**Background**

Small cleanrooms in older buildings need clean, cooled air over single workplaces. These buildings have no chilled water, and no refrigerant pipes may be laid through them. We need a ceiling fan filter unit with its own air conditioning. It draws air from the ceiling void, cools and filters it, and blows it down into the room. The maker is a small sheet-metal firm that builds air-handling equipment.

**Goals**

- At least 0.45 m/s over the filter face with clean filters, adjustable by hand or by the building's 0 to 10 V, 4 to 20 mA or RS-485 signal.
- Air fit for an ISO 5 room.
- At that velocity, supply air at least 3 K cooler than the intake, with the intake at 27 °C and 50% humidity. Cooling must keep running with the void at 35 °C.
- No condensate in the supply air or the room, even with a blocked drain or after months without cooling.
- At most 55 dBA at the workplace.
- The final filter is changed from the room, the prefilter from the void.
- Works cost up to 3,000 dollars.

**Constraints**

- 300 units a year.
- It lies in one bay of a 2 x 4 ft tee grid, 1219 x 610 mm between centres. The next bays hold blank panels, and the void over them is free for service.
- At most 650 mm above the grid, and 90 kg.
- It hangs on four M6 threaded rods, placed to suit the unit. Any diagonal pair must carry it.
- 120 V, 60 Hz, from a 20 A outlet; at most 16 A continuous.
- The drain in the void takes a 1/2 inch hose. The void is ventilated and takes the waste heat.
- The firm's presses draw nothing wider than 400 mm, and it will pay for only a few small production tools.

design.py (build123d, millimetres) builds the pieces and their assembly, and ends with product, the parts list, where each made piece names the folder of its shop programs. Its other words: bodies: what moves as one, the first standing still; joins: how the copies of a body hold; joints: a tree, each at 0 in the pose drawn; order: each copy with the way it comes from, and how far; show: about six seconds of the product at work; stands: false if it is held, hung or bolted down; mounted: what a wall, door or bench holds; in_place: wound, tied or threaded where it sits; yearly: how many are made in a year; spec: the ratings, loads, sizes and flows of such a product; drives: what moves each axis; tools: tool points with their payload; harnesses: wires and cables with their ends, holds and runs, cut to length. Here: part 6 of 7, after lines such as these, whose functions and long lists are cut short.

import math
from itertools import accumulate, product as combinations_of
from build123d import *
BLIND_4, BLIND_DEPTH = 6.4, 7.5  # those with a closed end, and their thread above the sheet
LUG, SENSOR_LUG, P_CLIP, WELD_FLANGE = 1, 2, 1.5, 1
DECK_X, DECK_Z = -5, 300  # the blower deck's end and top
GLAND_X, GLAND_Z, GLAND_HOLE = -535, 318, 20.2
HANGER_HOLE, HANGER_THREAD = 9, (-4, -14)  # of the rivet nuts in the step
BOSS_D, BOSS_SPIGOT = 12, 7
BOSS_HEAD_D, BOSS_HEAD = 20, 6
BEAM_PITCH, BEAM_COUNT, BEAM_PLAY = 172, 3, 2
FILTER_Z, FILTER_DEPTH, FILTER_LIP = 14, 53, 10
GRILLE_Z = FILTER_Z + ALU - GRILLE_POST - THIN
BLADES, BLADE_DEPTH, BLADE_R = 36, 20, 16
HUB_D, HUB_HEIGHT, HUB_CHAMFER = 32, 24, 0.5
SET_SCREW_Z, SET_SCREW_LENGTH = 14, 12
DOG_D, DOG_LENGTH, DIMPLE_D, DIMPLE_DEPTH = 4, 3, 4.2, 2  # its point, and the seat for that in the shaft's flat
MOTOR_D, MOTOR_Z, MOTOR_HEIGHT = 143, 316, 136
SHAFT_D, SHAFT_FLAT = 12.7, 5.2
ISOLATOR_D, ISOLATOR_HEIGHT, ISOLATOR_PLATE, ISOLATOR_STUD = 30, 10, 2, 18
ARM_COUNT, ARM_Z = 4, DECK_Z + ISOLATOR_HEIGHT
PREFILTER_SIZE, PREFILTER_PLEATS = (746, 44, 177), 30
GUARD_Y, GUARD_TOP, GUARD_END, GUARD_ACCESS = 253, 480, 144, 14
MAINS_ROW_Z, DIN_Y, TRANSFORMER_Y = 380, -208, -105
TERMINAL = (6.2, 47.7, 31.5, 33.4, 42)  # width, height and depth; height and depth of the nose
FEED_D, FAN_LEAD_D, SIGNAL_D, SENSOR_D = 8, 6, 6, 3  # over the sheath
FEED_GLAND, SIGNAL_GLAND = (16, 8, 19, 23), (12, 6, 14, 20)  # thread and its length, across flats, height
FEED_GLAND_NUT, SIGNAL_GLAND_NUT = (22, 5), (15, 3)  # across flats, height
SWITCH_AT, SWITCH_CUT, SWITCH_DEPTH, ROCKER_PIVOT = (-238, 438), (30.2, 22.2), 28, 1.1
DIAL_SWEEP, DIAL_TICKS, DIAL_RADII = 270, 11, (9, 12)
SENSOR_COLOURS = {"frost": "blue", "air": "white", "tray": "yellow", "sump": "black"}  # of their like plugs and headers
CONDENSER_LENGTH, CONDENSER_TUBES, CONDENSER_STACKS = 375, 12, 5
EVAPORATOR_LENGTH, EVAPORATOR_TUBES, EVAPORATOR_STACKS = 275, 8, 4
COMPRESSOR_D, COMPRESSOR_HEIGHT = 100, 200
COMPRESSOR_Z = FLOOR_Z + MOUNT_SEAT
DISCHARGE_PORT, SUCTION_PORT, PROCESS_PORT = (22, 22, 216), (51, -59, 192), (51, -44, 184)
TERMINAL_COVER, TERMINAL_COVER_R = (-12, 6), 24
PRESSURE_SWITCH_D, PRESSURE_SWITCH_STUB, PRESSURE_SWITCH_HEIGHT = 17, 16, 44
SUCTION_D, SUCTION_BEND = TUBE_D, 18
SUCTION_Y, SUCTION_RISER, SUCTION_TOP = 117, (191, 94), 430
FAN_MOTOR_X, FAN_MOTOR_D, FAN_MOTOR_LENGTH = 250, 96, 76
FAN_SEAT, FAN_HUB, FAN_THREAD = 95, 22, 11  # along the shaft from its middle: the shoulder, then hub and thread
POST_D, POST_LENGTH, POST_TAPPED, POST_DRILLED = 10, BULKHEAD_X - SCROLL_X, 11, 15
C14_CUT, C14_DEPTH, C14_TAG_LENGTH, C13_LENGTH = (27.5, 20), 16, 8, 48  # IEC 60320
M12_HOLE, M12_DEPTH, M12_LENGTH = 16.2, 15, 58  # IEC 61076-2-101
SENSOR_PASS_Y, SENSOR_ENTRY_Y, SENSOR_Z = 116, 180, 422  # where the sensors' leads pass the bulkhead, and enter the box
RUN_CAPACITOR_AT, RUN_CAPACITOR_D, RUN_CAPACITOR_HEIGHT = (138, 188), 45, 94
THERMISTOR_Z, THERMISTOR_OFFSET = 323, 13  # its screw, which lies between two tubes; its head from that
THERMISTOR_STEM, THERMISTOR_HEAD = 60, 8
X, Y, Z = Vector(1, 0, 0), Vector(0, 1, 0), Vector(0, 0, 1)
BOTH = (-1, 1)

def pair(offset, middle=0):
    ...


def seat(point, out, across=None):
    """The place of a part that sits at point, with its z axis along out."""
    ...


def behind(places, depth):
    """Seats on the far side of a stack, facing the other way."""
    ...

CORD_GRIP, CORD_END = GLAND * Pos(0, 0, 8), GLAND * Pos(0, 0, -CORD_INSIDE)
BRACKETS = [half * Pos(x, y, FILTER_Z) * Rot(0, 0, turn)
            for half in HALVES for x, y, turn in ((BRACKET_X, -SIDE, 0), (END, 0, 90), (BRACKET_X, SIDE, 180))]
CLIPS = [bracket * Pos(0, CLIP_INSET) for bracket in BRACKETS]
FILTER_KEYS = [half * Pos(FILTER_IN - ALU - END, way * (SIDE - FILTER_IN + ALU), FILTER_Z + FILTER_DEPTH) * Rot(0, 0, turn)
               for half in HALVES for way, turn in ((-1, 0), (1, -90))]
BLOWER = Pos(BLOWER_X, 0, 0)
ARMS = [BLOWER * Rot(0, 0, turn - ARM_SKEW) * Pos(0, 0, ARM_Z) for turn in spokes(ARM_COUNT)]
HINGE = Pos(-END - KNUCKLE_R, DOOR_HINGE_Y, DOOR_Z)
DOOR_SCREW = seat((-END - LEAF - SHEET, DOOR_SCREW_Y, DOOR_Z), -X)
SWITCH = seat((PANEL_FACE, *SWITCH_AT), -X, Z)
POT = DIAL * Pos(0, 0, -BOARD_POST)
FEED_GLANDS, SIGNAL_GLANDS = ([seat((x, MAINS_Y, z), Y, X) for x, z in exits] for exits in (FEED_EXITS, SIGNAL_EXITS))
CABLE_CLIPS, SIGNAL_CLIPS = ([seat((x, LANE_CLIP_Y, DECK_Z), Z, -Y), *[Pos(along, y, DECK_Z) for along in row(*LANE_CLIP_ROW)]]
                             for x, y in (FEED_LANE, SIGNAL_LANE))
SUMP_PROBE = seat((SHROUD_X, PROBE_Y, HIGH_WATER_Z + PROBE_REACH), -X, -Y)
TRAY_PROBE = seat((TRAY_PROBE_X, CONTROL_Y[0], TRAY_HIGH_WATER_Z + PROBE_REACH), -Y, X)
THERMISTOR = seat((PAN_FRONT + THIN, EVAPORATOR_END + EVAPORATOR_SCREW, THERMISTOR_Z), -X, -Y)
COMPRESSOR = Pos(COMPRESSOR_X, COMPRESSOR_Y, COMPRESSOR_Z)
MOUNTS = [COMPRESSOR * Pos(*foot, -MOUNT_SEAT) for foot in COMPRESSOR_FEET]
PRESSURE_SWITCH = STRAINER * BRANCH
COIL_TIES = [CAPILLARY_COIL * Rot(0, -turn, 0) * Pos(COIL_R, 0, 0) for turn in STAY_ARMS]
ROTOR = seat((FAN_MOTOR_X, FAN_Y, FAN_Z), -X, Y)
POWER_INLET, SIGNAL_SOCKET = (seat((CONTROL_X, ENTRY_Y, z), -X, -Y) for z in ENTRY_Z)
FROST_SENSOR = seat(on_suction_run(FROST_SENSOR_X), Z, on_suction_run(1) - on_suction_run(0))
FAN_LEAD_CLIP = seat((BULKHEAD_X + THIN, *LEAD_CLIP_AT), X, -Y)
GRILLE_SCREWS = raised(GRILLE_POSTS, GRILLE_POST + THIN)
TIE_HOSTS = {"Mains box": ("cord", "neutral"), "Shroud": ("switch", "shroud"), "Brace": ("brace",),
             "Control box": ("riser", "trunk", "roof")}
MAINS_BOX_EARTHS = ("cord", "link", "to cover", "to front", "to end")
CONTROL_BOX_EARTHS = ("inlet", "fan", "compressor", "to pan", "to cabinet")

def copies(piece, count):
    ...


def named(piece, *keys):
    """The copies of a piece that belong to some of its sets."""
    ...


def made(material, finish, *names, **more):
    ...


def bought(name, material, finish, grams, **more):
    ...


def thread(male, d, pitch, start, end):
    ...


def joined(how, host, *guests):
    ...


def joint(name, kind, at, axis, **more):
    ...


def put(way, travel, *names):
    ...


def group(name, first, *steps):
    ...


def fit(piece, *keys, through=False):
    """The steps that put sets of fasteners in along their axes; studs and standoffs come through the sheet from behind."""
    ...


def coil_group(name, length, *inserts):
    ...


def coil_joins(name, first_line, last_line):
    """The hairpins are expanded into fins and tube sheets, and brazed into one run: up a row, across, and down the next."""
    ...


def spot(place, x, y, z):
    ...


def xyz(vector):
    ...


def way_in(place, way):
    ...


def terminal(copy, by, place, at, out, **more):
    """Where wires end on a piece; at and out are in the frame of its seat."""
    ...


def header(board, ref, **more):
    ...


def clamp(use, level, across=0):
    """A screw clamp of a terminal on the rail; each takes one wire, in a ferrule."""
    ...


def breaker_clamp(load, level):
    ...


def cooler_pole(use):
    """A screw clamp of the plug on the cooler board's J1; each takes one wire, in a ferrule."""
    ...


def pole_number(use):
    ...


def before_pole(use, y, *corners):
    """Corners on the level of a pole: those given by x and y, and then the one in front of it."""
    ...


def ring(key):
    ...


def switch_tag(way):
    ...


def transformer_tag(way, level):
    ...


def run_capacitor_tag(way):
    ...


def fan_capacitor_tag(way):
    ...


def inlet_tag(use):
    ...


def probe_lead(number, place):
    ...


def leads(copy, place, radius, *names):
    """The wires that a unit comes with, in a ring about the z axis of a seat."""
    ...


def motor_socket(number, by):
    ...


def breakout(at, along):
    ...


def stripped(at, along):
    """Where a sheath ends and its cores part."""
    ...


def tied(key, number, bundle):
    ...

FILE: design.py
def clipped(piece, places, bore):
    return {f"clip{k}": {"by": f"{piece}-{k}", "at": xyz(spot(place, 0, 0, bore / 2 + P_CLIP)), "along": way_in(place, X)}
            for k, place in enumerate(places, 1)}


def gripped(piece, places, size, number):
    return {"by": f"{piece}-{number}", "at": xyz(spot(places[number - 1], 0, 0, (size[3] - size[1]) / 2)), "along": xyz(Y)}


def dressed(*via, **more):
    return {"via": list(via), "dressed": True, **more}


def sleeved(*via, colour="black"):
    return {"via": list(via), "cover": f"{colour} sleeve"}


def single(name, after, net, wire, amps, start, end, *way, pin=1):
    """A harness of one wire; its way is a free length and the points along which it is bent."""
    return {"name": name, "after": after, "ends": {"start": start, "end": end}, "runs": [dressed("start", *way, "end")],
            "wires": [[net, "start.1", f"end.{pin}", wire, amps]]}


def bond(name, key, gauge, *way):
    """From a stud of the nearest box to a painted panel."""
    return single(f"{name} bond", named("Earth nut", f"to {key}")[0], "PE", f"{gauge} green-yellow", 0, ring(f"to {key}"), ring(key), *way)


def feed(load, side, amps, plug, pins, parting, holds, runs):
    """A three-core cord from a breaker, through its gland, to a plug."""
    cores = [(net, colour, amps if net != "PE" else 0) for net, colour in ((f"L_{load.upper()}", "black"), ("N", "white"), ("PE", "green"))]
    clamps = {"live": breaker_clamp(load, LOWER), "neutral": clamp("neutral", LOWER, side), "earth": clamp("earth", LOWER, side)}
    return {"ends": {**clamps, "sheath": stripped(parting, -Y), "plug": plug}, "holds": holds, "runs": runs,
            "wires": [[net, f"{end}.1", f"sheath.{k}", f"AWG16 {colour}", current]
                      for k, (end, (net, colour, current)) in enumerate(zip(clamps, cores), 1)],
            "cables": [{"kind": "3xAWG16 SJT cable", "d": FEED_D, "from": "sheath", "to": "plug",
                        "cores": [[net, str(k), pin, *rest] for k, (pin, (net, *rest)) in enumerate(zip(pins, cores), 1)]}]}


def signal_cable(mm2, cores, socket, plug, parting, holds, runs):
    """A screened cable from a board on the panel; cores are in the order of the board's pins: net, pin of the plug, colour, amps."""
    return {"ends": {"board": socket, "sheath": stripped(parting, Y), "plug": plug}, "holds": holds, "runs": runs,
            "wires": [[net, f"board.{k}", f"sheath.{k}", f"{mm2} mm2 {colour}", amps] for k, (net, _, colour, amps) in enumerate(cores, 1)],
            "cables": [{"kind": f"{len(cores)}x{mm2} screened cable", "d": SIGNAL_D, "from": "sheath", "to": "plug",
                        "cores": [[net, str(k), *rest] for k, (net, *rest) in enumerate(cores, 1)]}]}


def sensor_leads(name, sensors, holds, runs):
    """Each sensor comes with a sheathed pair and its plug: use, where the pair leaves it, its header, nets and their pins, amps."""
    keys = {use: {"keyed": f"{colour} plug and header"} for use, colour in SENSOR_COLOURS.items()}
    return {"name": name, "after": "Split grommet-1", "holds": holds, "runs": runs,
            "ends": {**{use: start for use, start, *_ in sensors},
                     **{ref: header("Cooler board", ref, **keys.get(use, {})) for use, _, ref, *_ in sensors}},
            "cables": [{"kind": "2x0.14 cable", "d": SENSOR_D, "from": use, "to": ref,
                        "cores": [[net, core, nets[net], colour, amps] for net, core, colour in zip(nets, "12", ("brown", "white"))]}
                       for use, _, ref, nets, amps in sensors]}


def motor_wires(motor, gauge, start_colour, amps):
    """A capacitor motor: its common from a relay, its main winding from neutral, the other winding through the capacitor, and earth."""
    ends = (f"relay.{pole_number(motor)}", f"neutral.{pole_number(f'{motor} neutral')}", "capacitor.1", "earth.1")
    cores = zip((motor.upper(), "N", f"{motor.upper()}_START", "PE"), ends, MOTOR_LEADS,
                ("black", "white", start_colour, "green-yellow"), (*amps, 0))
    return [[net, f"motor.{pin}", end, f"{gauge} silicone {colour}", current] for net, end, pin, colour, current in cores]


def motor_ends(motor, start, capacitor):
    return {"motor": start, "relay": cooler_pole(motor), "neutral": cooler_pole(f"{motor} neutral"), "capacitor": capacitor,
            "earth": ring(motor)}


(NEAR, FAR), (UPPER, LOWER) = pair(TERMINAL[0] / 2), BOTH
MAINS_AMPS, COOLER_AMPS, BLOWER_AMPS, PRIMARY_AMPS, SECONDARY_AMPS = 10, 5.5, 4.2, 0.1, 0.4
COMPRESSOR_AMPS, FAN_AMPS = (4.8, 4, 2.5), (0.7, 0.6, 0.4)  # common, main winding, capacitor winding
DISPLAY_AMPS, SIGNAL_AMPS, COIL_AMPS = 0.2, 0.01, 0.08
MOTOR_LEADS = ("C", "R", "S", "PE")
DISPLAY_CORES = [("+5V", "2", "brown", DISPLAY_AMPS), ("GND", "7", "blue", DISPLAY_AMPS),  # pins and colours of IEC 61076-2-101
                 *[(*core, SIGNAL_AMPS) for core in (("DATA", "1", "white"), ("CLOCK", "3", "green"), ("LATCH", "4", "yellow"),
                                                     ("KEYS", "5", "grey"), ("ROOM", "6", "pink"), ("RUN", "8", "red"))]]
SPEED_CORES = [(*core, SIGNAL_AMPS)
               for core in (("+10V", "1", "red"), ("COMMAND", "2", "blue"), ("PULSES", "3", "yellow"), ("GND", "4", "black"))]
COLD_SENSORS = [
    ("frost", terminal("Frost sensor-1", "lead", FROST_SENSOR, (-10, 0, SUCTION_D / 2 + 3), -X),
     "J4", {"FROST": "1", "GND": "2"}, SIGNAL_AMPS),
    ("air", terminal("Thermistor-1", "lead", THERMISTOR, (THERMISTOR_OFFSET, THERMISTOR_HEAD / 2, THERMISTOR_HEAD / 2), Y),
     "J5", {"AIR": "1", "GND": "2"}, SIGNAL_AMPS),
    ("tray", probe_lead(2, TRAY_PROBE), "J6", {"TRAY": "1", "GND": "2"}, SIGNAL_AMPS),
]
WARM_SENSORS = [
    ("sump", probe_lead(1, SUMP_PROBE), "J7", {"SUMP": "1", "GND": "2"}, SIGNAL_AMPS),
    ("pressure", terminal("Pressure switch-1", "lead", PRESSURE_SWITCH, (0, 0, PRESSURE_SWITCH_HEIGHT), Z),
     "J8", {"SAFE": "1", "+5V": "3"}, COIL_AMPS),
]
COMPRESSOR_LEADS = COMPRESSOR * Pos(*TERMINAL_COVER, COMPRESSOR_HEIGHT + 18) * Rot(0, 0, 70) * seat((TERMINAL_COVER_R, 0, 0), X, Y)
SUCTION_ENDS = (Vector(*SUCTION_RISER, SUCTION_TOP), spot(COMPRESSOR, *SUCTION_PORT[:2], SUCTION_TOP - COMPRESSOR_Z))
SUCTION_TIE = seat((SUCTION_ENDS[0] + SUCTION_ENDS[1]) / 2, Z, SUCTION_ENDS[0] - SUCTION_ENDS[1]) * Pos(0, -13, 0)  # beside its top run
FAN_LEADS = ROTOR * Rot(0, 0, -30) * seat((FAN_MOTOR_D / 2, 0, 20), X, Y)

# All that lies ahead of the branch breakers is AWG 12, for the 20 A of the main switch. Every push-on terminal is fully insulated.
# Each lead to the panel lies in a loop, so that the panel comes out by 150 with all of them on.
MAINS_BOX_WIRING = [
    {"name": "Mains cord", "after": named("Earth nut", "cord")[0],  # its earth core has the most slack, and is the last to part
     "ends": {"cord": leads("Mains cord-1", behind([CORD_END], 0)[0], 2.4, "PE", "L", "N"),
              "live": clamp("live", LOWER), "neutral": clamp("neutral", UPPER, NEAR), "earth": ring("cord")},
     "holds": {"fork": breakout((GLAND_X, -266, 326), Y + Z), "tie": tied("cord", 0, 8)},
     "runs": [{"via": ["cord", 20, "fork"], "cover": "shrink"},
              dressed("fork", 45, (-535, -260, 332), (-557, -247, 336), "live"),
              dressed("fork", 72, (-535, -258, 334), (-515, -284, 368), "tie"),
              dressed("tie", 123, (-515, -284, 421), (-526, -228.5, 421), (-557, -228.5, 421), "neutral"),
              dressed("tie", 120, (-515, -284, 402), (-542, -288, 420), (-538, -290, 452), (-509.5, -290, 452), "earth")],
     "wires": [["L", "cord.L", "live.1", "AWG12 black", MAINS_AMPS], ["N", "cord.N", "neutral.1", "AWG12 white", MAINS_AMPS],
               ["PE", "cord.PE", "earth.1", "AWG12 green", 0]]},
    single("Switch feed", "Busbar-1", "L", "AWG12 flex black", MAINS_AMPS, clamp("live", UPPER), switch_tag(-1),
           182, (-557, -247, 422), (-557, -274, 422), (-557, -274, 372), (-585, -274, 372), (-574, -274, 430)),
    single("Switch load", "Busbar-1", "L_SWITCHED", "AWG12 flex black", MAINS_AMPS, breaker_clamp("cooler", UPPER), switch_tag(1),
           178, (-564, -210, 446), (-535, -208, 446), (-535, -170, 448), (-574, -170, 446)),
    single("Earth link", named("Earth nut", "link")[0], "PE", "AWG12 green-yellow", 0, ring("link"), clamp("earth", UPPER, NEAR),
           100, (-509.5, -238, 452), (-557, -241, 438)),
    single("Panel bond", "Busbar-1", "PE", "AWG12 flex green-yellow", 0, clamp("earth", UPPER, FAR), ring("panel"),
           221, (-557, -234.7, 421), (-590, -225, 415), (-590, -225, 310), (-590, -254, 310), (-592, -252, 334), (-602, -240, 352)),
    single("Transformer live", "Busbar-1", "L_CONTROL", "AWG18 black", PRIMARY_AMPS, breaker_clamp("control", LOWER),
           transformer_tag(1, LOWER), 101, (-564, -175, 328), (-548, -150, 330), (-542, -115, 331), (-533, -97, 331)),
    {"name": "Transformer neutral", "after": "Busbar-1",
     "ends": {"neutral": clamp("neutral", UPPER, FAR), "tag": transformer_tag(-1, LOWER)},
     "holds": {"tie1": tied("neutral", 0, 2.5), "tie2": tied("neutral", 1, 2.5)},
     "runs": [dressed("neutral", 73, (-557, -222.3, 426), (-512.5, -222.3, 426), "tie1", 45, "tie2",
                      143, (-512.5, -138, 426), (-520, -138, 400), (-522, -138, 333), (-533, -113, 333), "tag")],
     "wires": [["N", "neutral.1", "tag.1", "AWG18 white", PRIMARY_AMPS]]},
    {"name": "24 V supply", "after": "Busbar-1",
     "ends": {"hot": transformer_tag(1, UPPER), "common": transformer_tag(-1, UPPER), "card": header("Fan card", "J1")},
     "holds": {"fork": breakout((-533, TRANSFORMER_Y, 436), Z)},
     "runs": [["hot", 20, "fork"], ["common", 20, "fork"],
              dressed("fork", 205, (-533, -105, 445), (-542, -64, 445), (-556, -64, 466), (-560, -132, 466), (-572, -132, 447),
                      (-572, -93, 447), "card", cover="grey sleeve")],
     "wires": [["24VAC", "hot.1", "card.1", "AWG22 red", SECONDARY_AMPS], ["GND", "common.1", "card.3", "AWG22 blue", SECONDARY_AMPS]]},
    {"name": "Run link", "after": "Speed knob-1",
     "ends": {"card": header("Fan card", "J8", keyed="wired pin to pin, so either way round is right"),
              "display": header("Display board", "J2")},
     "runs": [{"via": ["card", 60, (-566, -89, 384), (-566, -71, 365), "display"], "cover": "twisted"}],
     "wires": [["RUN", "card.1", "display.1", "AWG24 orange", SIGNAL_AMPS],
               ["RUN_RETURN>GND", "card.2", "display.2", "AWG24 blue", SIGNAL_AMPS]]},
    {"name": "Thermostat link", "after": "Speed knob-1",  # across both clamps of one plug, until a wall thermostat takes its place
     "ends": {pole: header("Display board", "J3", fitted_in_place=True, keyed="both ends lie in one plug")
              for pole in ("contact", "common")},
     "runs": [["contact", 35, "common"]],
     "wires": [["CONTACT>GND", "contact.1", "common.2", "AWG24 orange", SIGNAL_AMPS]]},
]

EARTH_BONDS = [
    bond("Front side", "front", "AWG12", 56, (-599, -285, 471)),
    bond("End wall", "end", "AWG12", 41, (-600, -215, 470)),
    {**bond("Cover", "cover", "AWG12 flex"),  # a free loop, which lets the cover lift by 250
     "runs": [["start", 325, (-582, -25, 474), (-580, 50, 445), (-572, 120, 425), (-552, 128, 470), (-546, 60, 490), "end"]]},
    bond("Pan", "pan", "AWG16", 64, (41, 145, 200), (30, 150, 190)),
    bond("Cabinet", "cabinet", "AWG16", 52, (41, 170, 290), (29, 175, 300)),
]

# Mains and signals keep to lanes of their own. The signal cables' contacts are threaded through the glands, and then housed.
DECK_CABLES = [
    {"name": "Cooler feed", "after": "Cable clip-1", **feed(
        "cooler", NEAR, COOLER_AMPS, terminal("Power inlet-1", "C13", POWER_INLET, (0, 0, C13_LENGTH), Z, drawn="Feed plug-1"),
        ("L", "N", "PE"), (-572, -165, 314),
        {"gland": gripped("Feed gland", FEED_GLANDS, FEED_GLAND, 1), **clipped("Cable clip", CABLE_CLIPS, FEED_D)},
        [dressed("sheath", 66, (-572, -180, 315), (-564, -210, 318), "live"),
         dressed("sheath", 97, (-573, -215, 313), (-560, -228.5, 326), (-557, -228.5, 340), "neutral"),
         dressed("sheath", 131, (-574, -180, 312), (-577, -243, 306), (-558, -241, 312), "earth"),
         ["sheath", 128, "gland", 150, "clip1", 184, (-562, 212, 306), "clip2", 120, "clip3", 120, "clip4", 120, "clip5",
          146, (-62, 197, 322), "plug"]])},
    {"name": "Blower feed", "after": named("Screw M5", "ring")[0], **feed(
        "blower", FAR, BLOWER_AMPS, motor_socket(0, "Mini-Fit 2x2"), ("1", "2", "4"), (-539, -150, 314),
        {"gland": gripped("Feed gland", FEED_GLANDS, FEED_GLAND, 2)},
        [dressed("sheath", 72, (-540, -180, 315), (-564, -192.5, 324), "live"),
         dressed("sheath", 107, (-539, -210, 314), (-554, -222.3, 326), (-557, -222.3, 340), "neutral"),
         dressed("sheath", 141, (-538, -170, 312), (-533, -237, 307), (-556, -234.7, 316), "earth"),
         ["sheath", 113, "gland", 255, (-534, 15, 335), (-515, 15, 395), (-465, -15, 422), "plug"]])},
    {"name": "Display cable", "after": "Signal clip-1", **signal_cable(
        0.25, DISPLAY_CORES, header("Display board", "J1", fitted_in_place=True),
        terminal("Signal socket-1", "M12 8", SIGNAL_SOCKET, (0, 0, M12_LENGTH), Z, drawn="Signal plug-1"), (-564, -98, 345),
        {"gland": gripped("Signal gland", SIGNAL_GLANDS, SIGNAL_GLAND, 1), **clipped("Signal clip", SIGNAL_CLIPS, SIGNAL_D)},
        [["board", 45, "sheath", 215, (-563, -140, 351), (-560, -152, 384), (-557, -140, 413), "gland",
          200, "clip1", 132, (-534, 188, 305), "clip2", 120, "clip3", 120, "clip4", 120, "clip5", 148, (-67, 183, 345), "plug"]])},
    {"name": "Speed cable", "after": named("Screw M5", "ring")[0], **signal_cable(
        0.34, SPEED_CORES, header("Fan card", "J5", fitted_in_place=True), motor_socket(1, "Micro-Fit 2x2"), (-574, -92, 410),
        {"gland": gripped("Signal gland", SIGNAL_GLANDS, SIGNAL_GLAND, 2)},
        [["board", 42, "sheath", 230, (-572, -145, 416), (-552, -158, 438), (-527, -145, 456), "gland",
          195, (-515, 20, 455), (-460, 22, 435), "plug"]])},
]

# In the control box, mains wires keep to the bulkhead's side and the lower half; sensors and signals enter at the top of its front.
# The motors' leads are of silicone, in glass sleeving; the compressor's lie in a bow that takes up its shaking.
COOLER_WIRING = [
    single("Inlet live", "Socket nut-1", "L_COOLER>L", "AWG16 black", COOLER_AMPS, inlet_tag("live"), cooler_pole("live"),
           138, (108, 173, 337), *before_pole("live", 179, (110, 177)), pin=pole_number("live")),
    single("Inlet neutral", "Socket nut-1", "N", "AWG16 white", COOLER_AMPS, inlet_tag("neutral"), cooler_pole("neutral"),
           110, (96, 158, 337), (115, 168, 340), *before_pole("neutral", 179, (116, 176)), pin=pole_number("neutral")),
    single("Inlet earth", named("Earth nut", "inlet")[0], "PE", "AWG16 green-yellow", 0, inlet_tag("earth"), ring("inlet"),
           107, (90, 165, 345), (90, 186, 345), (71, 186, 324), (70, 165, 326), (70, 133.5, 335)),
    {"name": "Socket leads", "after": "Socket nut-1",
     "ends": {"socket": leads("Signal socket-1", behind([SIGNAL_SOCKET], M12_DEPTH)[0], 2.5, *"12345678"),
              "board": header("Cooler board", "J3")},
     "runs": [sleeved("socket", 75, (76, 169, 385), (82, 186, 374), (74, 178, 365), "board", colour="grey")],
     "wires": [[net, f"socket.{pin}", f"board.{k}", f"0.25 mm2 {colour}", amps]
               for k, (net, pin, colour, amps) in enumerate(DISPLAY_CORES, 1)]},
    single("Capacitor link", "Socket nut-1", "N", "AWG16 white", COMPRESSOR_AMPS[2], run_capacitor_tag(1), cooler_pole("run capacitor"),
           43, *before_pole("run capacitor", RUN_CAPACITOR_AT[1]), pin=pole_number("run capacitor")),
    {"name": "Fan leads", "after": named("Earth nut", "fan")[0],
     "ends": {**motor_ends("fan", leads("Fan motor-1", FAN_LEADS, 1.8, *MOTOR_LEADS), fan_capacitor_tag(1)),
              "return": cooler_pole("fan capacitor"), "tag": fan_capacitor_tag(-1)},
     "holds": {"brace": tied("brace", 0, FAN_LEAD_D), **clipped("Lead clip", [FAN_LEAD_CLIP], FAN_LEAD_D),
               "roof": tied("roof", 0, FAN_LEAD_D), "upper": breakout((124, 187, 408), -Z), "lower": breakout((102, 190, 342), -Z)},
     "runs": [sleeved("motor", 150, (231, 22, 355), (234, 42, 395), (230, 45, 430), "brace", 70, (181, 50, 437), "clip1",
                      140, (179, 128, 439), (193, 155, 432), (188, 179, 426), (170, 181, 425), "roof"),
              dressed("roof", 44, (124, 178, 433), (124, 187, 417), "upper"),
              dressed("upper", 52, *before_pole("fan", 185, (124, 187)), "relay"),
              dressed("upper", 66, *before_pole("fan neutral", 185, (125, 187)), "neutral"),
              dressed("upper", 74, (122, 188, 382), (102, 190, 360), "lower"),
              dressed("lower", 72, *before_pole("fan capacitor", 179, (103, 189), (120, 181)), "return"),
              dressed("lower", 75, (102, 190, 328), (90, 165, 329), (88, 133.5, 332), "earth"),
              dressed("lower", 92, (100, 192, 274), (84, 190, 274), "capacitor"),
              dressed("lower", 119, (104, 192, 250), (84, 190, 250), "tag")],
     "wires": [*motor_wires("fan", "AWG18", "brown", FAN_AMPS),
               ["N", f"return.{pole_number('fan capacitor')}", "tag.1", "AWG16 white", FAN_AMPS[2]]]},
    {"name": "Compressor leads", "after": named("Earth nut", "compressor")[0],
     "ends": motor_ends("compressor", leads("Compressor-1", COMPRESSOR_LEADS, 2.1, *MOTOR_LEADS), run_capacitor_tag(-1)),
     "holds": {"roof": tied("roof", 1, 7.5), "fork": breakout((120, 201, 402), -Z)},
     "runs": [sleeved("motor", 135, (249, 185, 416), (225, 200, 421), (190, 190, 425), (170, 188.5, 425), "roof"),
              dressed("roof", 73, (129, 193, 432), *before_pole("compressor", 194, (130, 196)), "relay"),
              dressed("roof", 51, (120, 193, 432), (120, 201, 414), "fork"),
              dressed("fork", 67, *before_pole("compressor neutral", 194, (120, 201)), "neutral"),
              dressed("fork", 63, (121, 201, 375), (130, 188, 354), "capacitor"),
              dressed("fork", 139, (118, 201, 375), (111, 198, 331), (106, 160, 331), (106, 133.5, 333), "earth")],
     "wires": motor_wires("compressor", "AWG16", "red", COMPRESSOR_AMPS)},
    sensor_leads(
        "Warm side sensors", WARM_SENSORS,
        {"switch": tied("switch", 0, SENSOR_D), "fork": breakout((60, SENSOR_ENTRY_Y, 427), X),
         "suction": {"tie": "Suction sleeve-1", **breakout(SUCTION_TIE.position, way_in(SUCTION_TIE, X))},
         **{f"{key}{k + 1}": tied(key, k, 2 * SENSOR_D) for key in ("shroud", "trunk") for k in range(2)}},
        [["pressure", 60, (338, 190, 288), "switch", 70, (332, 122, 298), "shroud1"], ["sump", 116, "shroud1", 75, "shroud2"],
         sleeved("shroud2", 108, (326, 114, 428), (295, 106, 431), "suction", 110, (205, 108, 427), (171, 116, 422), "trunk1"),
         ["trunk1", 86, "trunk2", 108, (28, 124, 424), (21, 150, 426), (28, 178, 426), "fork"],
         ["fork", 48, (84, 178, 426), "J7"], ["fork", 64, (98, 184, 428), "J8"]]),
    sensor_leads(
        "Cold side sensors", COLD_SENSORS,
        {"fork": breakout((56, SENSOR_ENTRY_Y, 418), X), **{f"riser{k + 1}": tied("riser", k, 2 * SENSOR_D) for k in range(2)}},
        [["frost", 78, (46, 117, 238), (48, 121, 262), "riser1"], ["tray", 44, "riser1", 75, "riser2"],
         ["air", 110, (21, 82, 343), (21, 108, 343), (40, 121, 341), (60, 122, 345), "riser2",
          140, (58, 121, 395), (34, 122, 410), (22, 150, 415), (29, 178, 418), "fork"],
         ["fork", 62, (76, 184, 412), (75, 178, 394), "J4"], ["fork", 48, (73, 182, 412), (73, 174, 404), "J5"],
         ["fork", 38, (70, 176, 415), "J6"]]),
]


# ---------------------------------------------------------------- the product's pieces, joints and order

BLACK, WHITE, GREEN, GREY = (f"{colour} plastic" for colour in ("black", "white", "green", "grey"))
DARK_FOAM = "#262626 plastic"

BLOWER_MOTOR = "EC fan motor NEMA 48, 120 V 249 W (1/3 hp), 300 to 1250 rpm, with thermal protector"
FAN_MOTOR = "double-shaft capacitor fan motor 120 V 45 W, 1500 rpm, with thermal protector"
ROTARY_COMPRESSOR = "hermetic rotary compressor R32, 120 V 520 W, 6000 BTU/h, shell for 50 bar, with accumulator and overload protector"
CONTROL_TRANSFORMER = "class 2 control transformer 120 V to 24 V, 10 VA, with thermal fuse"
MAIN_SWITCH = "rocker switch with thermal circuit breaker, 125 V 20 A, cut-out 30.2 x 22.2"
MAINS_PLUG = "NEMA mains plug 5-20P, 3 m cord SJOOW 12/3, 20 A"
SPEED_POT = "pcb potentiometer 9 mm, 10k linear, 6 mm D spindle"
RUBBER_BUFFER = "rubber buffer mount 30 x 10 M6, 70 Shore A, two studs 18 mm"
BUTT_HINGE = "butt hinge 120 x 42, steel"
CABLE_GLAND = "cable gland M20 x 1.5, cable 7 to 13 mm, nylon, IP68"
COMB_BUSBAR = "insulated fork comb for three 1-pole circuit breakers, 17.8 pitch, 10 mm2, 63 A"
RAIL_TERMINALS = {
    "Neutral": ("twin screw-clamp rail terminal 4 mm2 32 A", WHITE, 2),
    "Earth": ("twin screw-clamp earth rail terminal 4 mm2", GREEN, 2),
    "Live": ("single screw-clamp rail terminal 4 mm2 32 A", GREY, 1),
}
BREAKER_AMPS = {"Cooler": 10, "Blower": 6, "Control": 1}
BLOWER_RPM, FAN_RPM = 1250, 1500

BLADE_COPIES = copies("Wheel blade", BLADES)
FILTER_RAILS = copies("Long filter rail", 2) + copies("Short filter rail", 2)
POTTINGS = copies("Potting", 2) + copies("End potting", 2)
COIL_PADS = copies("Coil pad", len(COIL_TIES))
BEAM_NUTS = {"Blower beam-1": copies("Clinch nut M6", ARM_COUNT)[2:], "Blower beam-2": copies("Clinch nut M6", ARM_COUNT)[:2]}
CLIP_NAMES = [f"clip {k + 1}" for k in range(len(CLIPS))]
GRILLE_SCREW_NAMES = [f"grille screw {k + 1}" for k in range(len(GRILLE_SCREWS))]
SWITCHED_ON, UNSCREWED, DOOR_OPEN = 16, 15 * 360, 172
GRILLE_DROP, FILTER_DROP, PREFILTER_PULL = 120, 80, PREFILTER_SIZE[0] + 34
GRILLE_FREE = dict.fromkeys(GRILLE_SCREW_NAMES, UNSCREWED)
GRILLE_OFF = {**GRILLE_FREE, "grille": GRILLE_DROP}
CLIPS_ASIDE = dict.fromkeys(CLIP_NAMES, 90)

product = {
    "name": "Air-conditioning fan filter unit, 2 x 4 ft",
    "yearly": 300,
    "pieces": {
        **made("steel DC01", "white paint", "Step deck", "Front side", "Rear side", "End wall", "Top cover", "Front filler", "Rear filler",
               "Prefilter door", "Cabinet", "Pan wall", "Pan floor", "Sill", "Coil stay", "Deck beam"),
        **made("steel DC01", "#48565c paint", "Rail"),
        **made("structural steel S355", "black paint", "Hanger channel"),
        **made("mild steel S235", "black paint", "Hanger boss", threads=[thread(False, 6, 1, BOSS_SPIGOT, -BOSS_HEAD)]),
        **made("galvanised steel DX51D", "zinc steel", "Blower deck", "Scroll guide", "Guide post", "Baffle", "Fan guard", "Divider",
               "Duct half", "Mains box", "Cooler bracket", "Near condenser sheet", "Far condenser sheet", "Near evaporator sheet",
               "Far evaporator sheet", "Bulkhead", "Motor bracket", "Brace", "Shroud", "Orifice ring", "Scroll plate", "Control box",
               "Control lid", "Blower beam", "Wheel ring", "Breaker bridge"),
        **made("galvanised steel DX51D", "zinc steel", "Wheel blade", set=True),
        **made("steel DC01", "zinc steel", "Wheel disc"),
        **made("mild steel S235", "zinc steel", "Belly band", "Motor arm"),
        **made("mild steel S235", "zinc steel", "Wheel hub",
               threads=[{"male": False, "d": 6, "pitch": 1, "from": [HUB_D / 2, 0, SET_SCREW_Z], "to": [SHAFT_D / 2, 0, SET_SCREW_Z]}]),
        **made("aluminium 5052-H32", "aluminium", "Base half", "Tall end base", "Base link", "Base splice", "Clip bracket", "Grille",
               "Inlet ring", "Control panel"),
        **made("aluminium 6063-T6", "aluminium", "Long knife rail", "Short knife rail", "Long filter rail", "Short filter rail",
               "Corner key"),
        **made("aluminium 6061-T6", "aluminium", "Scroll post",
               threads=[thread(False, 4, 0.7, 0, POST_TAPPED), thread(False, 4, 0.7, POST_LENGTH, POST_LENGTH - POST_TAPPED)]),
        **made("stainless steel 304", "stainless steel", "Filter clip"),

        **made("aluminium 3003-H14", "black paint", "Condenser fins"),  # the strip is bought with its coat of epoxy
        **made("aluminium 3003-H14", "aluminium", "Evaporator fins"),
        **made("copper", "copper", "Condenser hairpin", "Evaporator hairpin", set=True),
        **made("copper", "copper", "Return bend", "Crossover bend", "Discharge line", "Liquid line", "Suction line", "Capillary",
               "Ferrule", "Feed bush", "Process tube", "Drain tube"),
        **made("foam", DARK_FOAM, "Sill seal", "Cover lining", "Step lining", "Baffle lining", "Wall lining", "Door seal", "Duct gasket",
               "Line seal", "Capillary rest"),
        **made("foam", WHITE, "Scroll", "Outlet duct", "Drip tray"),  # rigid closed-cell polystyrene
        **made("cast polyurethane", "#5a9bd4 plastic", "Gel seal"),  # a soft urethane gel
        **made("cast polyurethane", WHITE, "Potting", "End potting"),
        **made("ABS", WHITE, "Front cover"),
        **made("PP-GF30", BLACK, "Evaporator wheel", "Condenser fan"),
        **made("FR4", GREEN, "Fan card", "Display board", "Cooler board"),

        # Filters and foam
        "HEPA pack": bought("HEPA filter media, mini-pleat pack 1089 x 481 x 48, 99.99% at 0.3 um", "glass fibre paper", WHITE, 2300),
        "Prefilter": bought("pleated panel filter MERV 7, made to size 746 x 177 x 44, with pull tab", "card and fibre", WHITE, 280),
        "Cover gasket": bought("closed-cell foam tape 25 x 1.5, self-adhesive", "foam", DARK_FOAM, 12),
        "Base gasket": bought("closed-cell foam tape 20 x 1.5, self-adhesive", "foam", DARK_FOAM, 13),
        "Grid gasket": bought("closed-cell foam tape 12 x 1.5, self-adhesive", "foam", GREY, 8),
        "Cooler gasket": bought("closed-cell foam tape 26 x 3, self-adhesive", "foam", DARK_FOAM, 4),
        "Side gasket": bought("closed-cell foam tape 20 x 4.5, self-adhesive", "foam", DARK_FOAM, 3),
        "Channel gasket": bought("closed-cell foam tape 26 x 3, self-adhesive, 542 long", "foam", DARK_FOAM, 5),
        "Duct wrap": bought("closed-cell insulation tape 85 x 3, self-adhesive", "foam", DARK_FOAM, 11, flexible=True),
        "Suction sleeve": bought("closed-cell pipe insulation for 7 mm tube, wall 6, slit and self-sealing", "foam", DARK_FOAM, 6,
                                 flexible=True),

        # Motors and compressor
        "Blower motor": bought(BLOWER_MOTOR, "steel shell with copper", "black paint", 4400),
        "Blower shaft": bought(BLOWER_MOTOR, "steel", "steel", 215),
        "Isolator": bought(RUBBER_BUFFER, "rubber, 70 shore a", "black rubber", 5, flexible=True),
        "Isolator foot": bought(RUBBER_BUFFER, "zinc steel", "zinc steel", 14.5, threads=[thread(True, 6, 1, 0, -ISOLATOR_STUD)]),
        "Isolator head": bought(RUBBER_BUFFER, "zinc steel", "zinc steel", 14.5,
                                threads=[thread(True, 6, 1, ISOLATOR_HEIGHT, ISOLATOR_HEIGHT + ISOLATOR_STUD)]),
        "Fan motor": bought(FAN_MOTOR, "steel shells with copper", "zinc steel", 1700),
        "Fan shaft": bought(FAN_MOTOR, "steel", "steel", 140, threads=[
            thread(True, 6, 1, way * (FAN_SEAT + FAN_HUB - 1), way * (FAN_SEAT + FAN_HUB + FAN_THREAD)) for way in BOTH]),
        "Compressor": bought(ROTARY_COMPRESSOR, "steel", "black paint", 7600),
        "Compressor mount": bought("compressor mounting grommet 26 x 26", "rubber EPDM", "black rubber", 12, flexible=True),
        "Mount sleeve": bought("steel sleeve for a compressor grommet, 8 x 6.2 x 26", "mild steel", "zinc steel", 4.1),
        "Strainer": bought("spun copper refrigerant strainer 14 x 56, 50 bar, sockets 7 and 2.5, service branch 6", "copper", "copper", 15),
        "Pressure switch": bought("sealed high-pressure switch for R32, opens at 46 bar, closes at 38, 6 mm braze stub, with leads",
                                  "brass, potted in resin", "brass", 22),
        "Coil pad": bought("butyl damping pad for refrigerant lines, 36 x 16 x 3", "butyl rubber", "black rubber", 2.5, flexible=True),
        "Coil tie": bought("cable tie 3.6 x 140, nylon, 180 N", "pa66", BLACK, 0.71, flexible=True),

        # Electrics
        "Run capacitor": bought("motor run capacitor 35 uF 450 V, 45 x 94, tags, M8 stud", "pp filled with film and resin", WHITE, 175,
                                threads=[thread(True, 8, 1.25, 0, -10)]),
        "Fan capacitor": bought("fan run capacitor 6 uF 450 V, 50 x 37 x 25, tags", "abs filled with film and resin", BLACK, 60),
        "Thermistor": bought("NTC thermistor air probe 10k, stem 6 x 60, with fixing lug", "pa66", BLACK, 4),
        "Level probe": bought("condensate overflow sensor, two pins, with fixing lug", "pa66", BLACK, 5),
        "Power inlet": bought("IEC appliance inlet C14, 10 A, snap-in, 1 mm panel", "pa6", BLACK, 11),
        "Feed plug": bought("IEC cord connector C13, 10 A, moulded on", "pvc", BLACK, 35),
        "Signal socket": bought("M12 panel socket, 8 poles, A-coded, rear mounting, with leads", "brass", "chrome", 20,
                                threads=[thread(True, 16, 1.5, 0, 10), thread(False, 12, 1, 10, 1)]),
        "Socket nut": bought("locknut M16 x 1.5, brass", "brass", "chrome", 2.8, threads=[thread(False, 16, 1.5, 0, 3)]),
        "Signal plug": bought("M12 cable plug, 8 poles, A-coded, straight", "pa66", BLACK, 20, threads=[thread(True, 12, 1, 10, 2)]),
        "Frost sensor": bought("NTC thermistor pipe sensor 10k, with clip for 7 mm tube", "pa66", BLACK, 2),
        "Transformer": bought(CONTROL_TRANSFORMER, "electrical steel with copper", "dark grey paint", 330),
        "Top-hat rail": bought("DIN rail 35 x 7.5, EN 60715, 125 long", "zinc steel", "zinc steel", 44),
        "End stop": bought("end clamp for a 35 mm DIN rail, 8 wide", "pa66", GREY, 9),
        **{f"{use} terminal": bought(name, "PA6-GF30 V0", colour, 4 * poles) for use, (name, colour, poles) in RAIL_TERMINALS.items()},
        **{f"{use} bar": bought(name, "tinned copper", "tinned", 6 * poles) for use, (name, _, poles) in RAIL_TERMINALS.items()},
        **{f"{load} breaker": bought(f"circuit breaker 1-pole C{amps} 230 V, each screw clamp for a wire and a fork comb",
                                     "PA6-GF30 V0", "light grey plastic", 67) for load, amps in BREAKER_AMPS.items()},
        "Busbar": bought(COMB_BUSBAR, "copper", "copper", 10),
        "Busbar cover": bought(COMB_BUSBAR, "pvc", "light grey plastic", 3.7),
        "Board terminal": bought("pluggable pcb terminal block, 8 poles at 7.62, 400 V 12 A", "pa66", GREEN, 18),
        "Main switch": bought(MAIN_SWITCH, "pa66", BLACK, 22),
        "Switch rocker": bought(MAIN_SWITCH, "pa66", BLACK, 4),
        "Speed pot": bought(SPEED_POT, "pa66", GREEN, 2),
        "Speed spindle": bought(SPEED_POT, "pa66", BLACK, 1),
        "Speed knob": bought("fluted push-on pointer knob 15 x 16 for a 6 mm D spindle", "abs", BLACK, 2.4),
        "Mains plug": bought(MAINS_PLUG, "pvc", BLACK, 70),
        "Plug contacts": bought(MAINS_PLUG, "brass", "brass", 7),
        "Mains cord": bought(MAINS_PLUG, "rubber", "black rubber", 560, flexible=True),
        "Cord tie": bought("cable tie 3.6 x 150, nylon", "pa66", WHITE, 0.7, flexible=True),
        "Cable gland": bought(CABLE_GLAND, "pa6", BLACK, 13, threads=[thread(True, 20, 1.5, 0, -8)]),
        "Gland nut": bought("locknut M20 x 1.5, nylon", "pa6", BLACK, 2, threads=[thread(False, 20, 1.5, 0, 6)]),
        "Feed gland": bought("nylon cable gland M16 x 1.5, for 8 mm cord", "pa6", BLACK, 6.5,
                             threads=[thread(True, FEED_GLAND[0], 1.5, 0, -FEED_GLAND[1])]),
        "Feed gland nut": bought("locknut M16 x 1.5, nylon", "pa6", BLACK, 1.2,
                                 threads=[thread(False, FEED_GLAND[0], 1.5, 0, FEED_GLAND_NUT[1])]),
        "Signal gland": bought("EMC cable gland M12 x 1.5, nickel-plated brass, for 6 mm screened cable", "brass", "chrome", 20,
                               threads=[thread(True, SIGNAL_GLAND[0], 1.5, 0, -SIGNAL_GLAND[1])]),
        "Signal gland nut": bought("EMC locknut M12 x 1.5, brass", "brass", "chrome", 2,
                                   threads=[thread(False, SIGNAL_GLAND[0], 1.5, 0, SIGNAL_GLAND_NUT[1])]),
        "Grommet": bought("rubber grommet for a 16 mm hole, 16 x 12, 1 mm panel", "rubber", "black rubber", 1, flexible=True),
        "Split grommet": bought("split rubber grommet for a 25 mm hole, 25 x 14, 1 mm panel", "rubber", "black rubber", 4, flexible=True),
        "Bulkhead grommet": bought("rubber grommet for a 20 mm hole, 20 x 15, 2 mm panel", "rubber", "black rubber", 2, flexible=True),
        "Cable clip": bought("nylon P-clip 8 mm", "pa66", BLACK, 0.7),
        "Signal clip": bought("nylon P-clip 6 mm", "pa66", BLACK, 0.6),
        "Lead clip": bought("nylon P-clip 6 mm", "pa66", BLACK, 0.6),
        "Tie mount": bought("push-in tie mount for a 4.8 hole, panel 0.8 to 1.2, heat-stabilised nylon", "pa66", BLACK, 0.55),
        "Earth lug": bought("earth ring lug M4, crimped, for AWG 12 to 10", "tinned copper", "tinned", 1.6),
        "Small earth lug": bought("earth ring lug M4, crimped, for AWG 22 to 16", "tinned copper", "tinned", 1),

        # Fittings and fasteners
        "Hole plug": bought("hole plug 22 mm, flat head 26.5, panel 0.8 to 3.2", "pa66", WHITE, 1.6),
        "Drain plug": bought("rubber drain plug for a 20 mm hole, 1 mm panel", "rubber EPDM", "black rubber", 2.5, flexible=True),
        "Duckbill": bought("duckbill drain valve for 12 mm tube, open at rest", "silicone rubber", "black rubber", 1.1, flexible=True),
        "Drain spigot": bought("weld-on hose tail for 1/2 inch hose, bore 11, steel", "mild steel S235", "white paint", 10),
        "Fixed leaf": bought(BUTT_HINGE, "mild steel", "white paint", 48),
        "Door leaf": bought(BUTT_HINGE, "mild steel", "white paint", 40),
        "Thumb screw": bought("knurled thumb screw M4 x 10, with collar, head 16 x 9.5", "stainless steel 303", "stainless steel", 8.5,
                              threads=[thread(True, 4, 0.7, 0, -10)]),
        "Toothed washer": bought("toothed lock washer DIN 6798 A 4.3", "spring steel", "zinc steel", 0.12),
        "Cover earth stud": bought("weld stud M4 x 12, ISO 13918 PT, steel 4.8, copper plated", "mild steel S235", "copper", 1.04,
                                   threads=[thread(True, 4, 0.7, 2, 12)]),
        "Compressor stud": bought("weld stud M6 x 40, ISO 13918 PT, steel 4.8, copper plated", "mild steel S235", "copper", 7.23,
                                  threads=[thread(True, 6, 1, 2, 40)]),
        "Wide washer": bought("large or penny washer M6, 20 x 1.5, zinc steel", "mild steel", "zinc steel", 3.32),
        "Base washer": bought("large or penny washer ISO7093 M4, 12 x 1, zinc steel", "mild steel", "zinc steel", 0.77),
        "Rivet": bought("steel blind rivet 4.8 x 8, dome, black zinc steel, grip 2 to 4", "zinc steel", "blackened steel", 2, set=True),
        "Small rivet": bought("sealed blind rivet 4 x 8, dome, dark anodised aluminium, grip 1.5 to 3.5", "aluminium AlMg3.5",
                              "dark grey paint", 0.6, set=True),
        "Hanger nut": bought("blind rivet nut M6, closed end, flat head, sheet 0.5-3, steel", "zinc steel", "blackened steel", 7,
                             set=True, threads=[thread(False, 6, 1, *HANGER_THREAD)]),
        "Blind nut": bought("self-clinching blind nut M4, closed end, for a 6.4 hole", "zinc steel", "zinc steel", 2,
                            threads=[thread(False, 4, 0.7, -1, BLIND_DEPTH)]),
        "Set screw": bought("set screw with dog point ISO 4028 M6 x 12", "steel", "blackened steel", 2,
                            threads=[thread(True, 6, 1, 0, DOG_LENGTH - SET_SCREW_LENGTH)]),
        "Tapping screw": {"bought": "TAPPING 4.2x9.5"},
        "Rail screw": {"bought": "TAPPING 3.5x9.5", "finish": "blackened steel"},
        "Cover screw": {"bought": "ISO7380 M4x10", "finish": "blackened steel"},
        "Filler screw": {"bought": "ISO7380 M5x10", "finish": "blackened steel"},
        "Board screw": {"bought": "ISO7045 M3x6"},
        "Screw M4": {"bought": "ISO7045 M4x10"},
        "Screw M5": {"bought": "ISO7045 M5x10"},
        "Band bolt": {"bought": "ISO4017 M6x25"},
        "Ear screw": {"bought": "ISO7045 M4x6"},
        "Clinch nut M4": {"bought": "CLINCH M4"},
        "Clinch nut M5": {"bought": "CLINCH M5"},
        "Clinch nut M6": {"bought": "CLINCH M6"},
        "Lock nut": {"bought": "ISO7040 M6"},
        "Earth nut": {"bought": "ISO4032 M4"},
        "Channel nut": {"bought": "ISO10511 M4"},
        "Capacitor nut": {"bought": "ISO4035 M8"},
        "Washer": {"bought": "ISO7089 M6"},
        "Stop washer": {"bought": "ISO7089 M5"},
        "Wave washer": {"bought": "DIN137 M5"},
        "Port washer": {"bought": "NYLON M5"},
        "Board standoff": {"bought": "STANDOFF M3x12"},
        "Grille standoff": {"bought": "STANDOFF M4x10"},
        "Earth stud": {"bought": "STUD M4x12"},
        "Channel stud": {"bought": "STUD M4x10"},
    },
    "bodies": {
        "frame": ["Step deck-1"],  # with the blower motor and the compressor, which give a little on their rubber mounts
        "blower": ["Blower shaft-1", "Wheel disc-1", "Wheel ring-1", "Wheel hub-1", "Set screw-1", *BLADE_COPIES],
        "cooler fan": ["Fan shaft-1", "Evaporator wheel-1", "Condenser fan-1",
                       *named("Washer", "wheel", "fan"), *named("Lock nut", "wheel", "fan")],
        "filter": ["HEPA pack-1", "Gel seal-1", *FILTER_RAILS, *POTTINGS, *copies("Corner key", len(FILTER_KEYS))],
        **{name: [copy] for name, copy in zip(CLIP_NAMES, copies("Filter clip", len(CLIPS)))},
        "grille": ["Grille-1"],
        **{name: [copy] for name, copy in zip(GRILLE_SCREW_NAMES, named("Screw M4", "grille"))},
        "door": ["Prefilter door-1", "Door leaf-1", "Door seal-1"],
        "door screw": ["Thumb screw-1"],
        "prefilter": ["Prefilter-1"],
        "speed knob": ["Speed spindle-1", "Speed knob-1"],
        "rocker": ["Switch rocker-1"],
    },
    "joins": [
        # The set screw and the screws of inlet ring, fan motor and filter clips also take threadlocker
        # TIG: the pan's seam and spigot, the knife frame's mitres, the hub, the motor arms and the hanger bosses
        ["Pan wall-1", "Pan floor-1", "weld"],
        ["Drain spigot-1", "Pan wall-1", "weld"],
        *[[short, long, "weld"] for short in copies("Short knife rail", 2) for long in copies("Long knife rail", 2)],
        ["Wheel hub-1", "Wheel disc-1", "weld"],
        *joined("weld", "Belly band-1", *copies("Motor arm", ARM_COUNT)),
        *joined("weld", "Hanger channel-1", *copies("Hanger boss", 2)),
        # The blades' tabs
        *joined("stake", "Wheel disc-1", *BLADE_COPIES),
        *joined("stake", "Wheel ring-1", *BLADE_COPIES),
        # Spot welds and stud welds
        *joined("weld", "Blower deck-1", *BEAM_NUTS),
        *joined("weld", "Step deck-1", *copies("Deck beam", BEAM_COUNT)),
        *joined("weld", "Bulkhead-1", "Motor bracket-1", "Brace-1"),
        ["Fan guard-1", "Blower deck-1", "weld"],
        *joined("weld", "Pan floor-1", "Sill-1", "Coil stay-1"),
        ["Breaker bridge-1", "Mains box-1", "weld"],
        ["Orifice ring-1", "Shroud-1", "weld"],
        ["Door leaf-1", "Prefilter door-1", "weld"],
        ["Cover earth stud-1", "Top cover-1", "weld"],
        *joined("weld", "Pan floor-1", *copies("Compressor stud", len(MOUNTS))),
        # The refrigerant's way; each joint is brazed by torch with phosphor-copper rod
        ["Discharge line-1", "Compressor-1", "solder"],
        *coil_joins("Condenser", "Liquid line-1", "Discharge line-1"),
        *joined("solder", "Strainer-1", "Liquid line-1", "Pressure switch-1", "Capillary-1"),
        ["Capillary-1", "Feed bush-1", "solder"],
        *coil_joins("Evaporator", "Suction line-1", "Feed bush-1"),
        *joined("solder", "Compressor-1", "Suction line-1", "Process tube-1"),
        # Soft solder
        ["Speed pot-1", "Fan card-1", "solder"],
        ["Board terminal-1", "Cooler board-1", "solder"],  # its header; the plug pulls off
        # Self-clinching parts and rivet nuts; the sheet flows into their grooves and knurls, which are left off
        *joined("press", "Front side-1", *named("Clinch nut M4", "front"), *named("Clinch nut M5", ("filler", -1)),
                *named("Channel stud", "front"), *named("Earth stud", "front"), *named("Blind nut", ("base side", -1))),
        *joined("press", "Rear side-1", *named("Clinch nut M4", "rear"), *named("Clinch nut M5", ("filler", 1)),
                *named("Channel stud", "rear"), *named("Blind nut", ("base side", 1))),
        *joined("press", "End wall-1", *named("Clinch nut M4", "end", "door"), *named("Earth stud", "end"),
                *named("Blind nut", ("base end", -1))),
        *joined("press", "Step deck-1", *named("Blind nut", ("base end", 1))),
        *[[insert, beam, "press"] for beam, inserts in BEAM_NUTS.items() for insert in inserts],
        *[[insert, f"{side} condenser sheet-1", "press"] for side, insert in zip(("Near", "Far"), named("Clinch nut M4", "ear"))],
        *joined("press", "Pan floor-1", *named("Earth stud", "pan")),
        *joined("press", "Cabinet-1", *named("Earth stud", "cabinet")),
        *joined("press", "Rail-1", *named("Clinch nut M4", "rail")),
        *joined("press", "Motor bracket-1", *named("Clinch nut M4", "fan motor")),
        *joined("press", "Blower deck-1", *named("Clinch nut M5", "ring")),
        *joined("press", "Mains box-1", *named("Earth stud", *MAINS_BOX_EARTHS)),
        *joined("press", "Control panel-1", *named("Board standoff", "card", "display"), *named("Earth stud", "panel")),
        *joined("press", "Control box-1", *named("Board standoff", "cooler"), *named("Earth stud", *CONTROL_BOX_EARTHS)),
        *[[insert, f"Clip bracket-{k}", "press"] for k, insert in enumerate(named("Clinch nut M5", "clip"), 1)],
        *[[insert, f"Clip bracket-{k}", "press"] for k, insert in enumerate(copies("Grille standoff", len(BRACKETS)), 1)],
        *[[insert, f"Short knife rail-{k}", "press"] for k, insert in enumerate(named("Clinch nut M5", "test port"), 1)],
        *joined("crimp", "Step deck-1", *copies("Hanger nut", 2)),
        *joined("crimp", "Deck beam-1", *copies("Hanger nut", 2)),
        # Clamps, snaps and push fits
        *joined("clamp", "Top-hat rail-1", *copies("End stop", 2)),
        *[["Busbar-1", f"{load} breaker-1", "clamp"] for load in BREAKER_AMPS],
        ["Belly band-1", "Blower motor-1", "clamp"],
        ["Mains cord-1", "Cable gland-1", "clamp"],
        ["Cord tie-1", "Mains cord-1", "tie"],
        *joined("tie", "Coil stay-1", *copies("Coil tie", len(COIL_TIES))),
        ["Hole plug-1", "Front side-1", "snap"],
        *[[mount, f"{host}-1", "snap"] for host, keys in TIE_HOSTS.items() for mount in named("Tie mount", *keys)],
        ["Main switch-1", "Control panel-1", "snap"],
        ["Power inlet-1", "Control box-1", "snap"],
        ["Feed plug-1", "Power inlet-1", "press"],  # its contacts grip the pins
        ["Frost sensor-1", "Suction line-1", "snap"],
        ["Speed knob-1", "Speed spindle-1", "press"],  # a spring in its bore grips the flat
        # Polyurethane: the pack and the corner keys in the filter's frame, and the splices in the base
        *joined("glue", "HEPA pack-1", *POTTINGS),
        *joined("glue", "Long filter rail-1", "Potting-1", "Corner key-1", "Corner key-4"),
        *joined("glue", "Long filter rail-2", "Potting-2", "Corner key-2", "Corner key-3"),
        *joined("glue", "Short filter rail-1", "End potting-1", "Corner key-3", "Corner key-4"),
        *joined("glue", "Short filter rail-2", "End potting-2", "Corner key-1", "Corner key-2"),
        *joined("glue", "Gel seal-1", *FILTER_RAILS),
        *joined("glue", "Base half-1", "Base splice-1", "Base splice-3"),
        *joined("glue", "Tall end base-1", "Base splice-1", "Base splice-2"),
        *joined("glue", "Base link-1", "Base splice-2", "Base splice-3"),
        # Foam, self-adhesive or set in contact adhesive
        *joined("glue", "Cabinet-1", "Cooler gasket-1", *copies("Side gasket", 2)),
        *joined("glue", "Step deck-1", *copies("Step lining", BEAM_COUNT)),
        *joined("glue", "Pan floor-1", "Drip tray-1", "Line seal-1", "Capillary rest-1"),
        *[["Grid gasket-1", base, "glue"] for base in ("Base half-1", "Tall end base-1", "Base link-1")],
        *[["Cover gasket-1", rim, "glue"] for rim in ("Front side-1", "Rear side-1", "End wall-1", "Rail-1")],  # four lengths
        *[["Base gasket-1", rail, "glue"] for rail in copies("Long knife rail", 2) + copies("Short knife rail", 2)],
        ["Channel gasket-1", "Hanger channel-1", "glue"],
        ["Sill seal-1", "Sill-1", "glue"],
        ["Door seal-1", "Prefilter door-1", "glue"],
        ["Cover lining-1", "Top cover-1", "glue"],
        ["Baffle lining-1", "Baffle-1", "glue"],
        ["Wall lining-1", "Blower deck-1", "glue"],
        ["Wall lining-2", "End wall-1", "glue"],
        *[["Duct wrap-1", half, "glue"] for half in copies("Duct half", 2)],
        ["Duct gasket-1", "Front cover-1", "glue"],
        ["Outlet duct-1", "Scroll plate-1", "glue"],
        ["Scroll-1", "Bulkhead-1", "glue"],
        ["Drain tube-1", "Drip tray-1", "glue"],
        ["Suction sleeve-1", "Suction line-1", "glue"],
        # Rubber: the duckbill is set in silicone, and butyl sticks by itself
        ["Duckbill-1", "Drain tube-1", "glue"],
        *[[putty, host, "glue"] for putty in COIL_PADS for host in ("Capillary-1", "Coil stay-1")],
    ],
    "joints": [
        joint("blower", "hinge", spot(BLOWER, 0, 0, MOTOR_Z), Z),
        joint("cooler fan", "hinge", ROTOR.position, -X),
        # Six screws hold the grille and six clips the HEPA filter; once these are undone, the fitter lowers each by hand
        *[joint(name, "screw", place.position, -Z, pitch=0.7, range=[0, UNSCREWED], comes_out=True)
          for name, place in zip(GRILLE_SCREW_NAMES, GRILLE_SCREWS)],
        joint("grille", "slide", (0, 0, GRILLE_Z), -Z, range=[0, GRILLE_DROP], comes_out=True,
              holds_by=[named("Screw M4", "grille")[0], "Grille-1"], after=GRILLE_FREE),
        *[joint(name, "hinge", place.position, Z, range=[-71, 157], holds_by=[f"Wave washer-{k}", f"Filter clip-{k}"], after=GRILLE_OFF)
          for k, (name, place) in enumerate(zip(CLIP_NAMES, CLIPS), 1)],
        joint("filter", "slide", (0, 0, FILTER_Z), -Z, range=[0, FILTER_DROP], comes_out=True,
              holds_by=["Filter clip-1", "Long filter rail-1"], after={**GRILLE_OFF, **CLIPS_ASIDE}),
        # The door opens on the fixed guard, whose slots pass no finger, so it has no interlock
        joint("door screw", "screw", DOOR_SCREW.position, -X, pitch=0.7, range=[0, UNSCREWED], comes_out=True),
        joint("door", "hinge", HINGE.position, Z, range=[0, DOOR_OPEN], holds_by="hand", after={"door screw": UNSCREWED}),
        joint("prefilter", "slide", (GUARD_END, GUARD_Y, DECK_Z), -X, range=[0, PREFILTER_PULL], comes_out=True,
              after={"door screw": UNSCREWED, "door": DOOR_OPEN}),
        joint("speed knob", "hinge", POT.position, X, range=list(pair(DIAL_SWEEP / 2))),
        joint("rocker", "hinge", spot(SWITCH, 0, 0, ROCKER_PIVOT), Y, range=[0, SWITCHED_ON]),
    ],
    "drives": [
        {"joint": "blower", "by": ["Blower motor-1", "Blower shaft-1"], "rated": 1.9, "peak": 2.4, "speed": 6 * BLOWER_RPM, "brake": False},
        {"joint": "cooler fan", "by": ["Fan motor-1", "Fan shaft-1"], "rated": 0.28, "peak": 0.4, "speed": 6 * FAN_RPM, "brake": False},
    ],
    "tools": [],  # it moves air and carries no work
    "stands": False,
    "mounted": ["Grid gasket-1"],  # in use it lies in a ceiling grid, hung on four rods that the fitter brings
    # Mains, 120 V 60 Hz, 10 A from a 20 A outlet: plug, cord, gland, live terminal, breaker switch, comb busbar, three branch breakers;
    # back through the neutral terminal.
    #   Blower motor, 4.2 A: 6 A breaker, three-core feed. Its speed command and tachometer run in a screened cable to the fan card.
    #   Transformer, 0.1 A: 1 A breaker. Its 24 V, 0.4 A feed the fan card.
    #   Cooler, 5.5 A: 10 A breaker, three-core feed along the deck, C13 connector and inlet, cooler board.
    #     Compressor, 4.8 A: four sleeved leads; common from the board's relay, run from neutral, start through the 35 uF capacitor.
    #     Fan motor, 0.7 A: four sleeved leads from the board's second relay, auxiliary winding through the 6 uF capacitor.
    # 5 V, 0.2 A from the cooler board's supply: a pair each to the level probes of sump and tray, the frost sensor and the pressure
    # switch, any of which stops the compressor, and to the thermistor in the return air; eight cores through the M12 plug to the display
    # board, and a pair on from there to the fan card's run contact. That closes while the tachometer reads 600 rpm or more;
    # without it neither compressor nor cooler fan runs.
    # The set point is for the return air. A wall thermostat in the room, wired to the panel in place of a link, calls for cooling.
    # Earth: the cord's core has a stud of its own in the mains box; from there to the panel, the front side, the end wall, the cover,
    # the blower motor, and the cooler with its two motors, pan and cabinet. Steel rivets in bare holes bond the other panels.
    "harnesses": [*MAINS_BOX_WIRING, *EARTH_BONDS, *DECK_CABLES, *COOLER_WIRING],
    "order": [
        # Weldments
        group("knife frame", "Long knife rail-1",
              put(Y, 60, *copies("Short knife rail", 2)), put(Y, 60, "Long knife rail-2"),
              *fit("Clinch nut M5", "test port"), put(-Z, 40, *copies("Port washer", 2)), *fit("Screw M5", "test port")),
        group("wheel", "Wheel disc-1",
              put(Z, 20, "Wheel hub-1"), put(Z, 20, *BLADE_COPIES), put(Z, 20, "Wheel ring-1")),
        group("motor mount", "Belly band-1", *[put(Plane(arm).x_dir, 20, f"Motor arm-{k}") for k, arm in enumerate(ARMS, 1)]),

        # Refrigerant circuit
        coil_group("Condenser", CONDENSER_LENGTH, *fit("Clinch nut M4", "ear")),
        coil_group("Evaporator", EVAPORATOR_LENGTH),
        group("compressor", "Compressor-1", put(-Z, 20, *copies("Compressor mount", len(MOUNTS)))),
        group("liquid side", "Strainer-1", put(X, 20, "Liquid line-1"), put(-X, 20, "Capillary-1"), put(-Y, 20, "Feed bush-1"),
              put(Plane(PRESSURE_SWITCH).z_dir, 20, "Pressure switch-1")),
        group("circuit", "@condenser",
              put(Y, 40, "Discharge line-1"), put(-Z, 260, "@compressor"), put(Z, 260, "Suction line-1", "Process tube-1"),
              put(-Y, 40, "@evaporator"), put(Y, 160, "@liquid side"),
              {"put": ["Suction sleeve-1"], "in_place": "opened"}, put(Y, 20, *COIL_PADS)),

        # Cooler
        group("cooler board", "Cooler board-1", put(Y, 20, "Board terminal-1")),
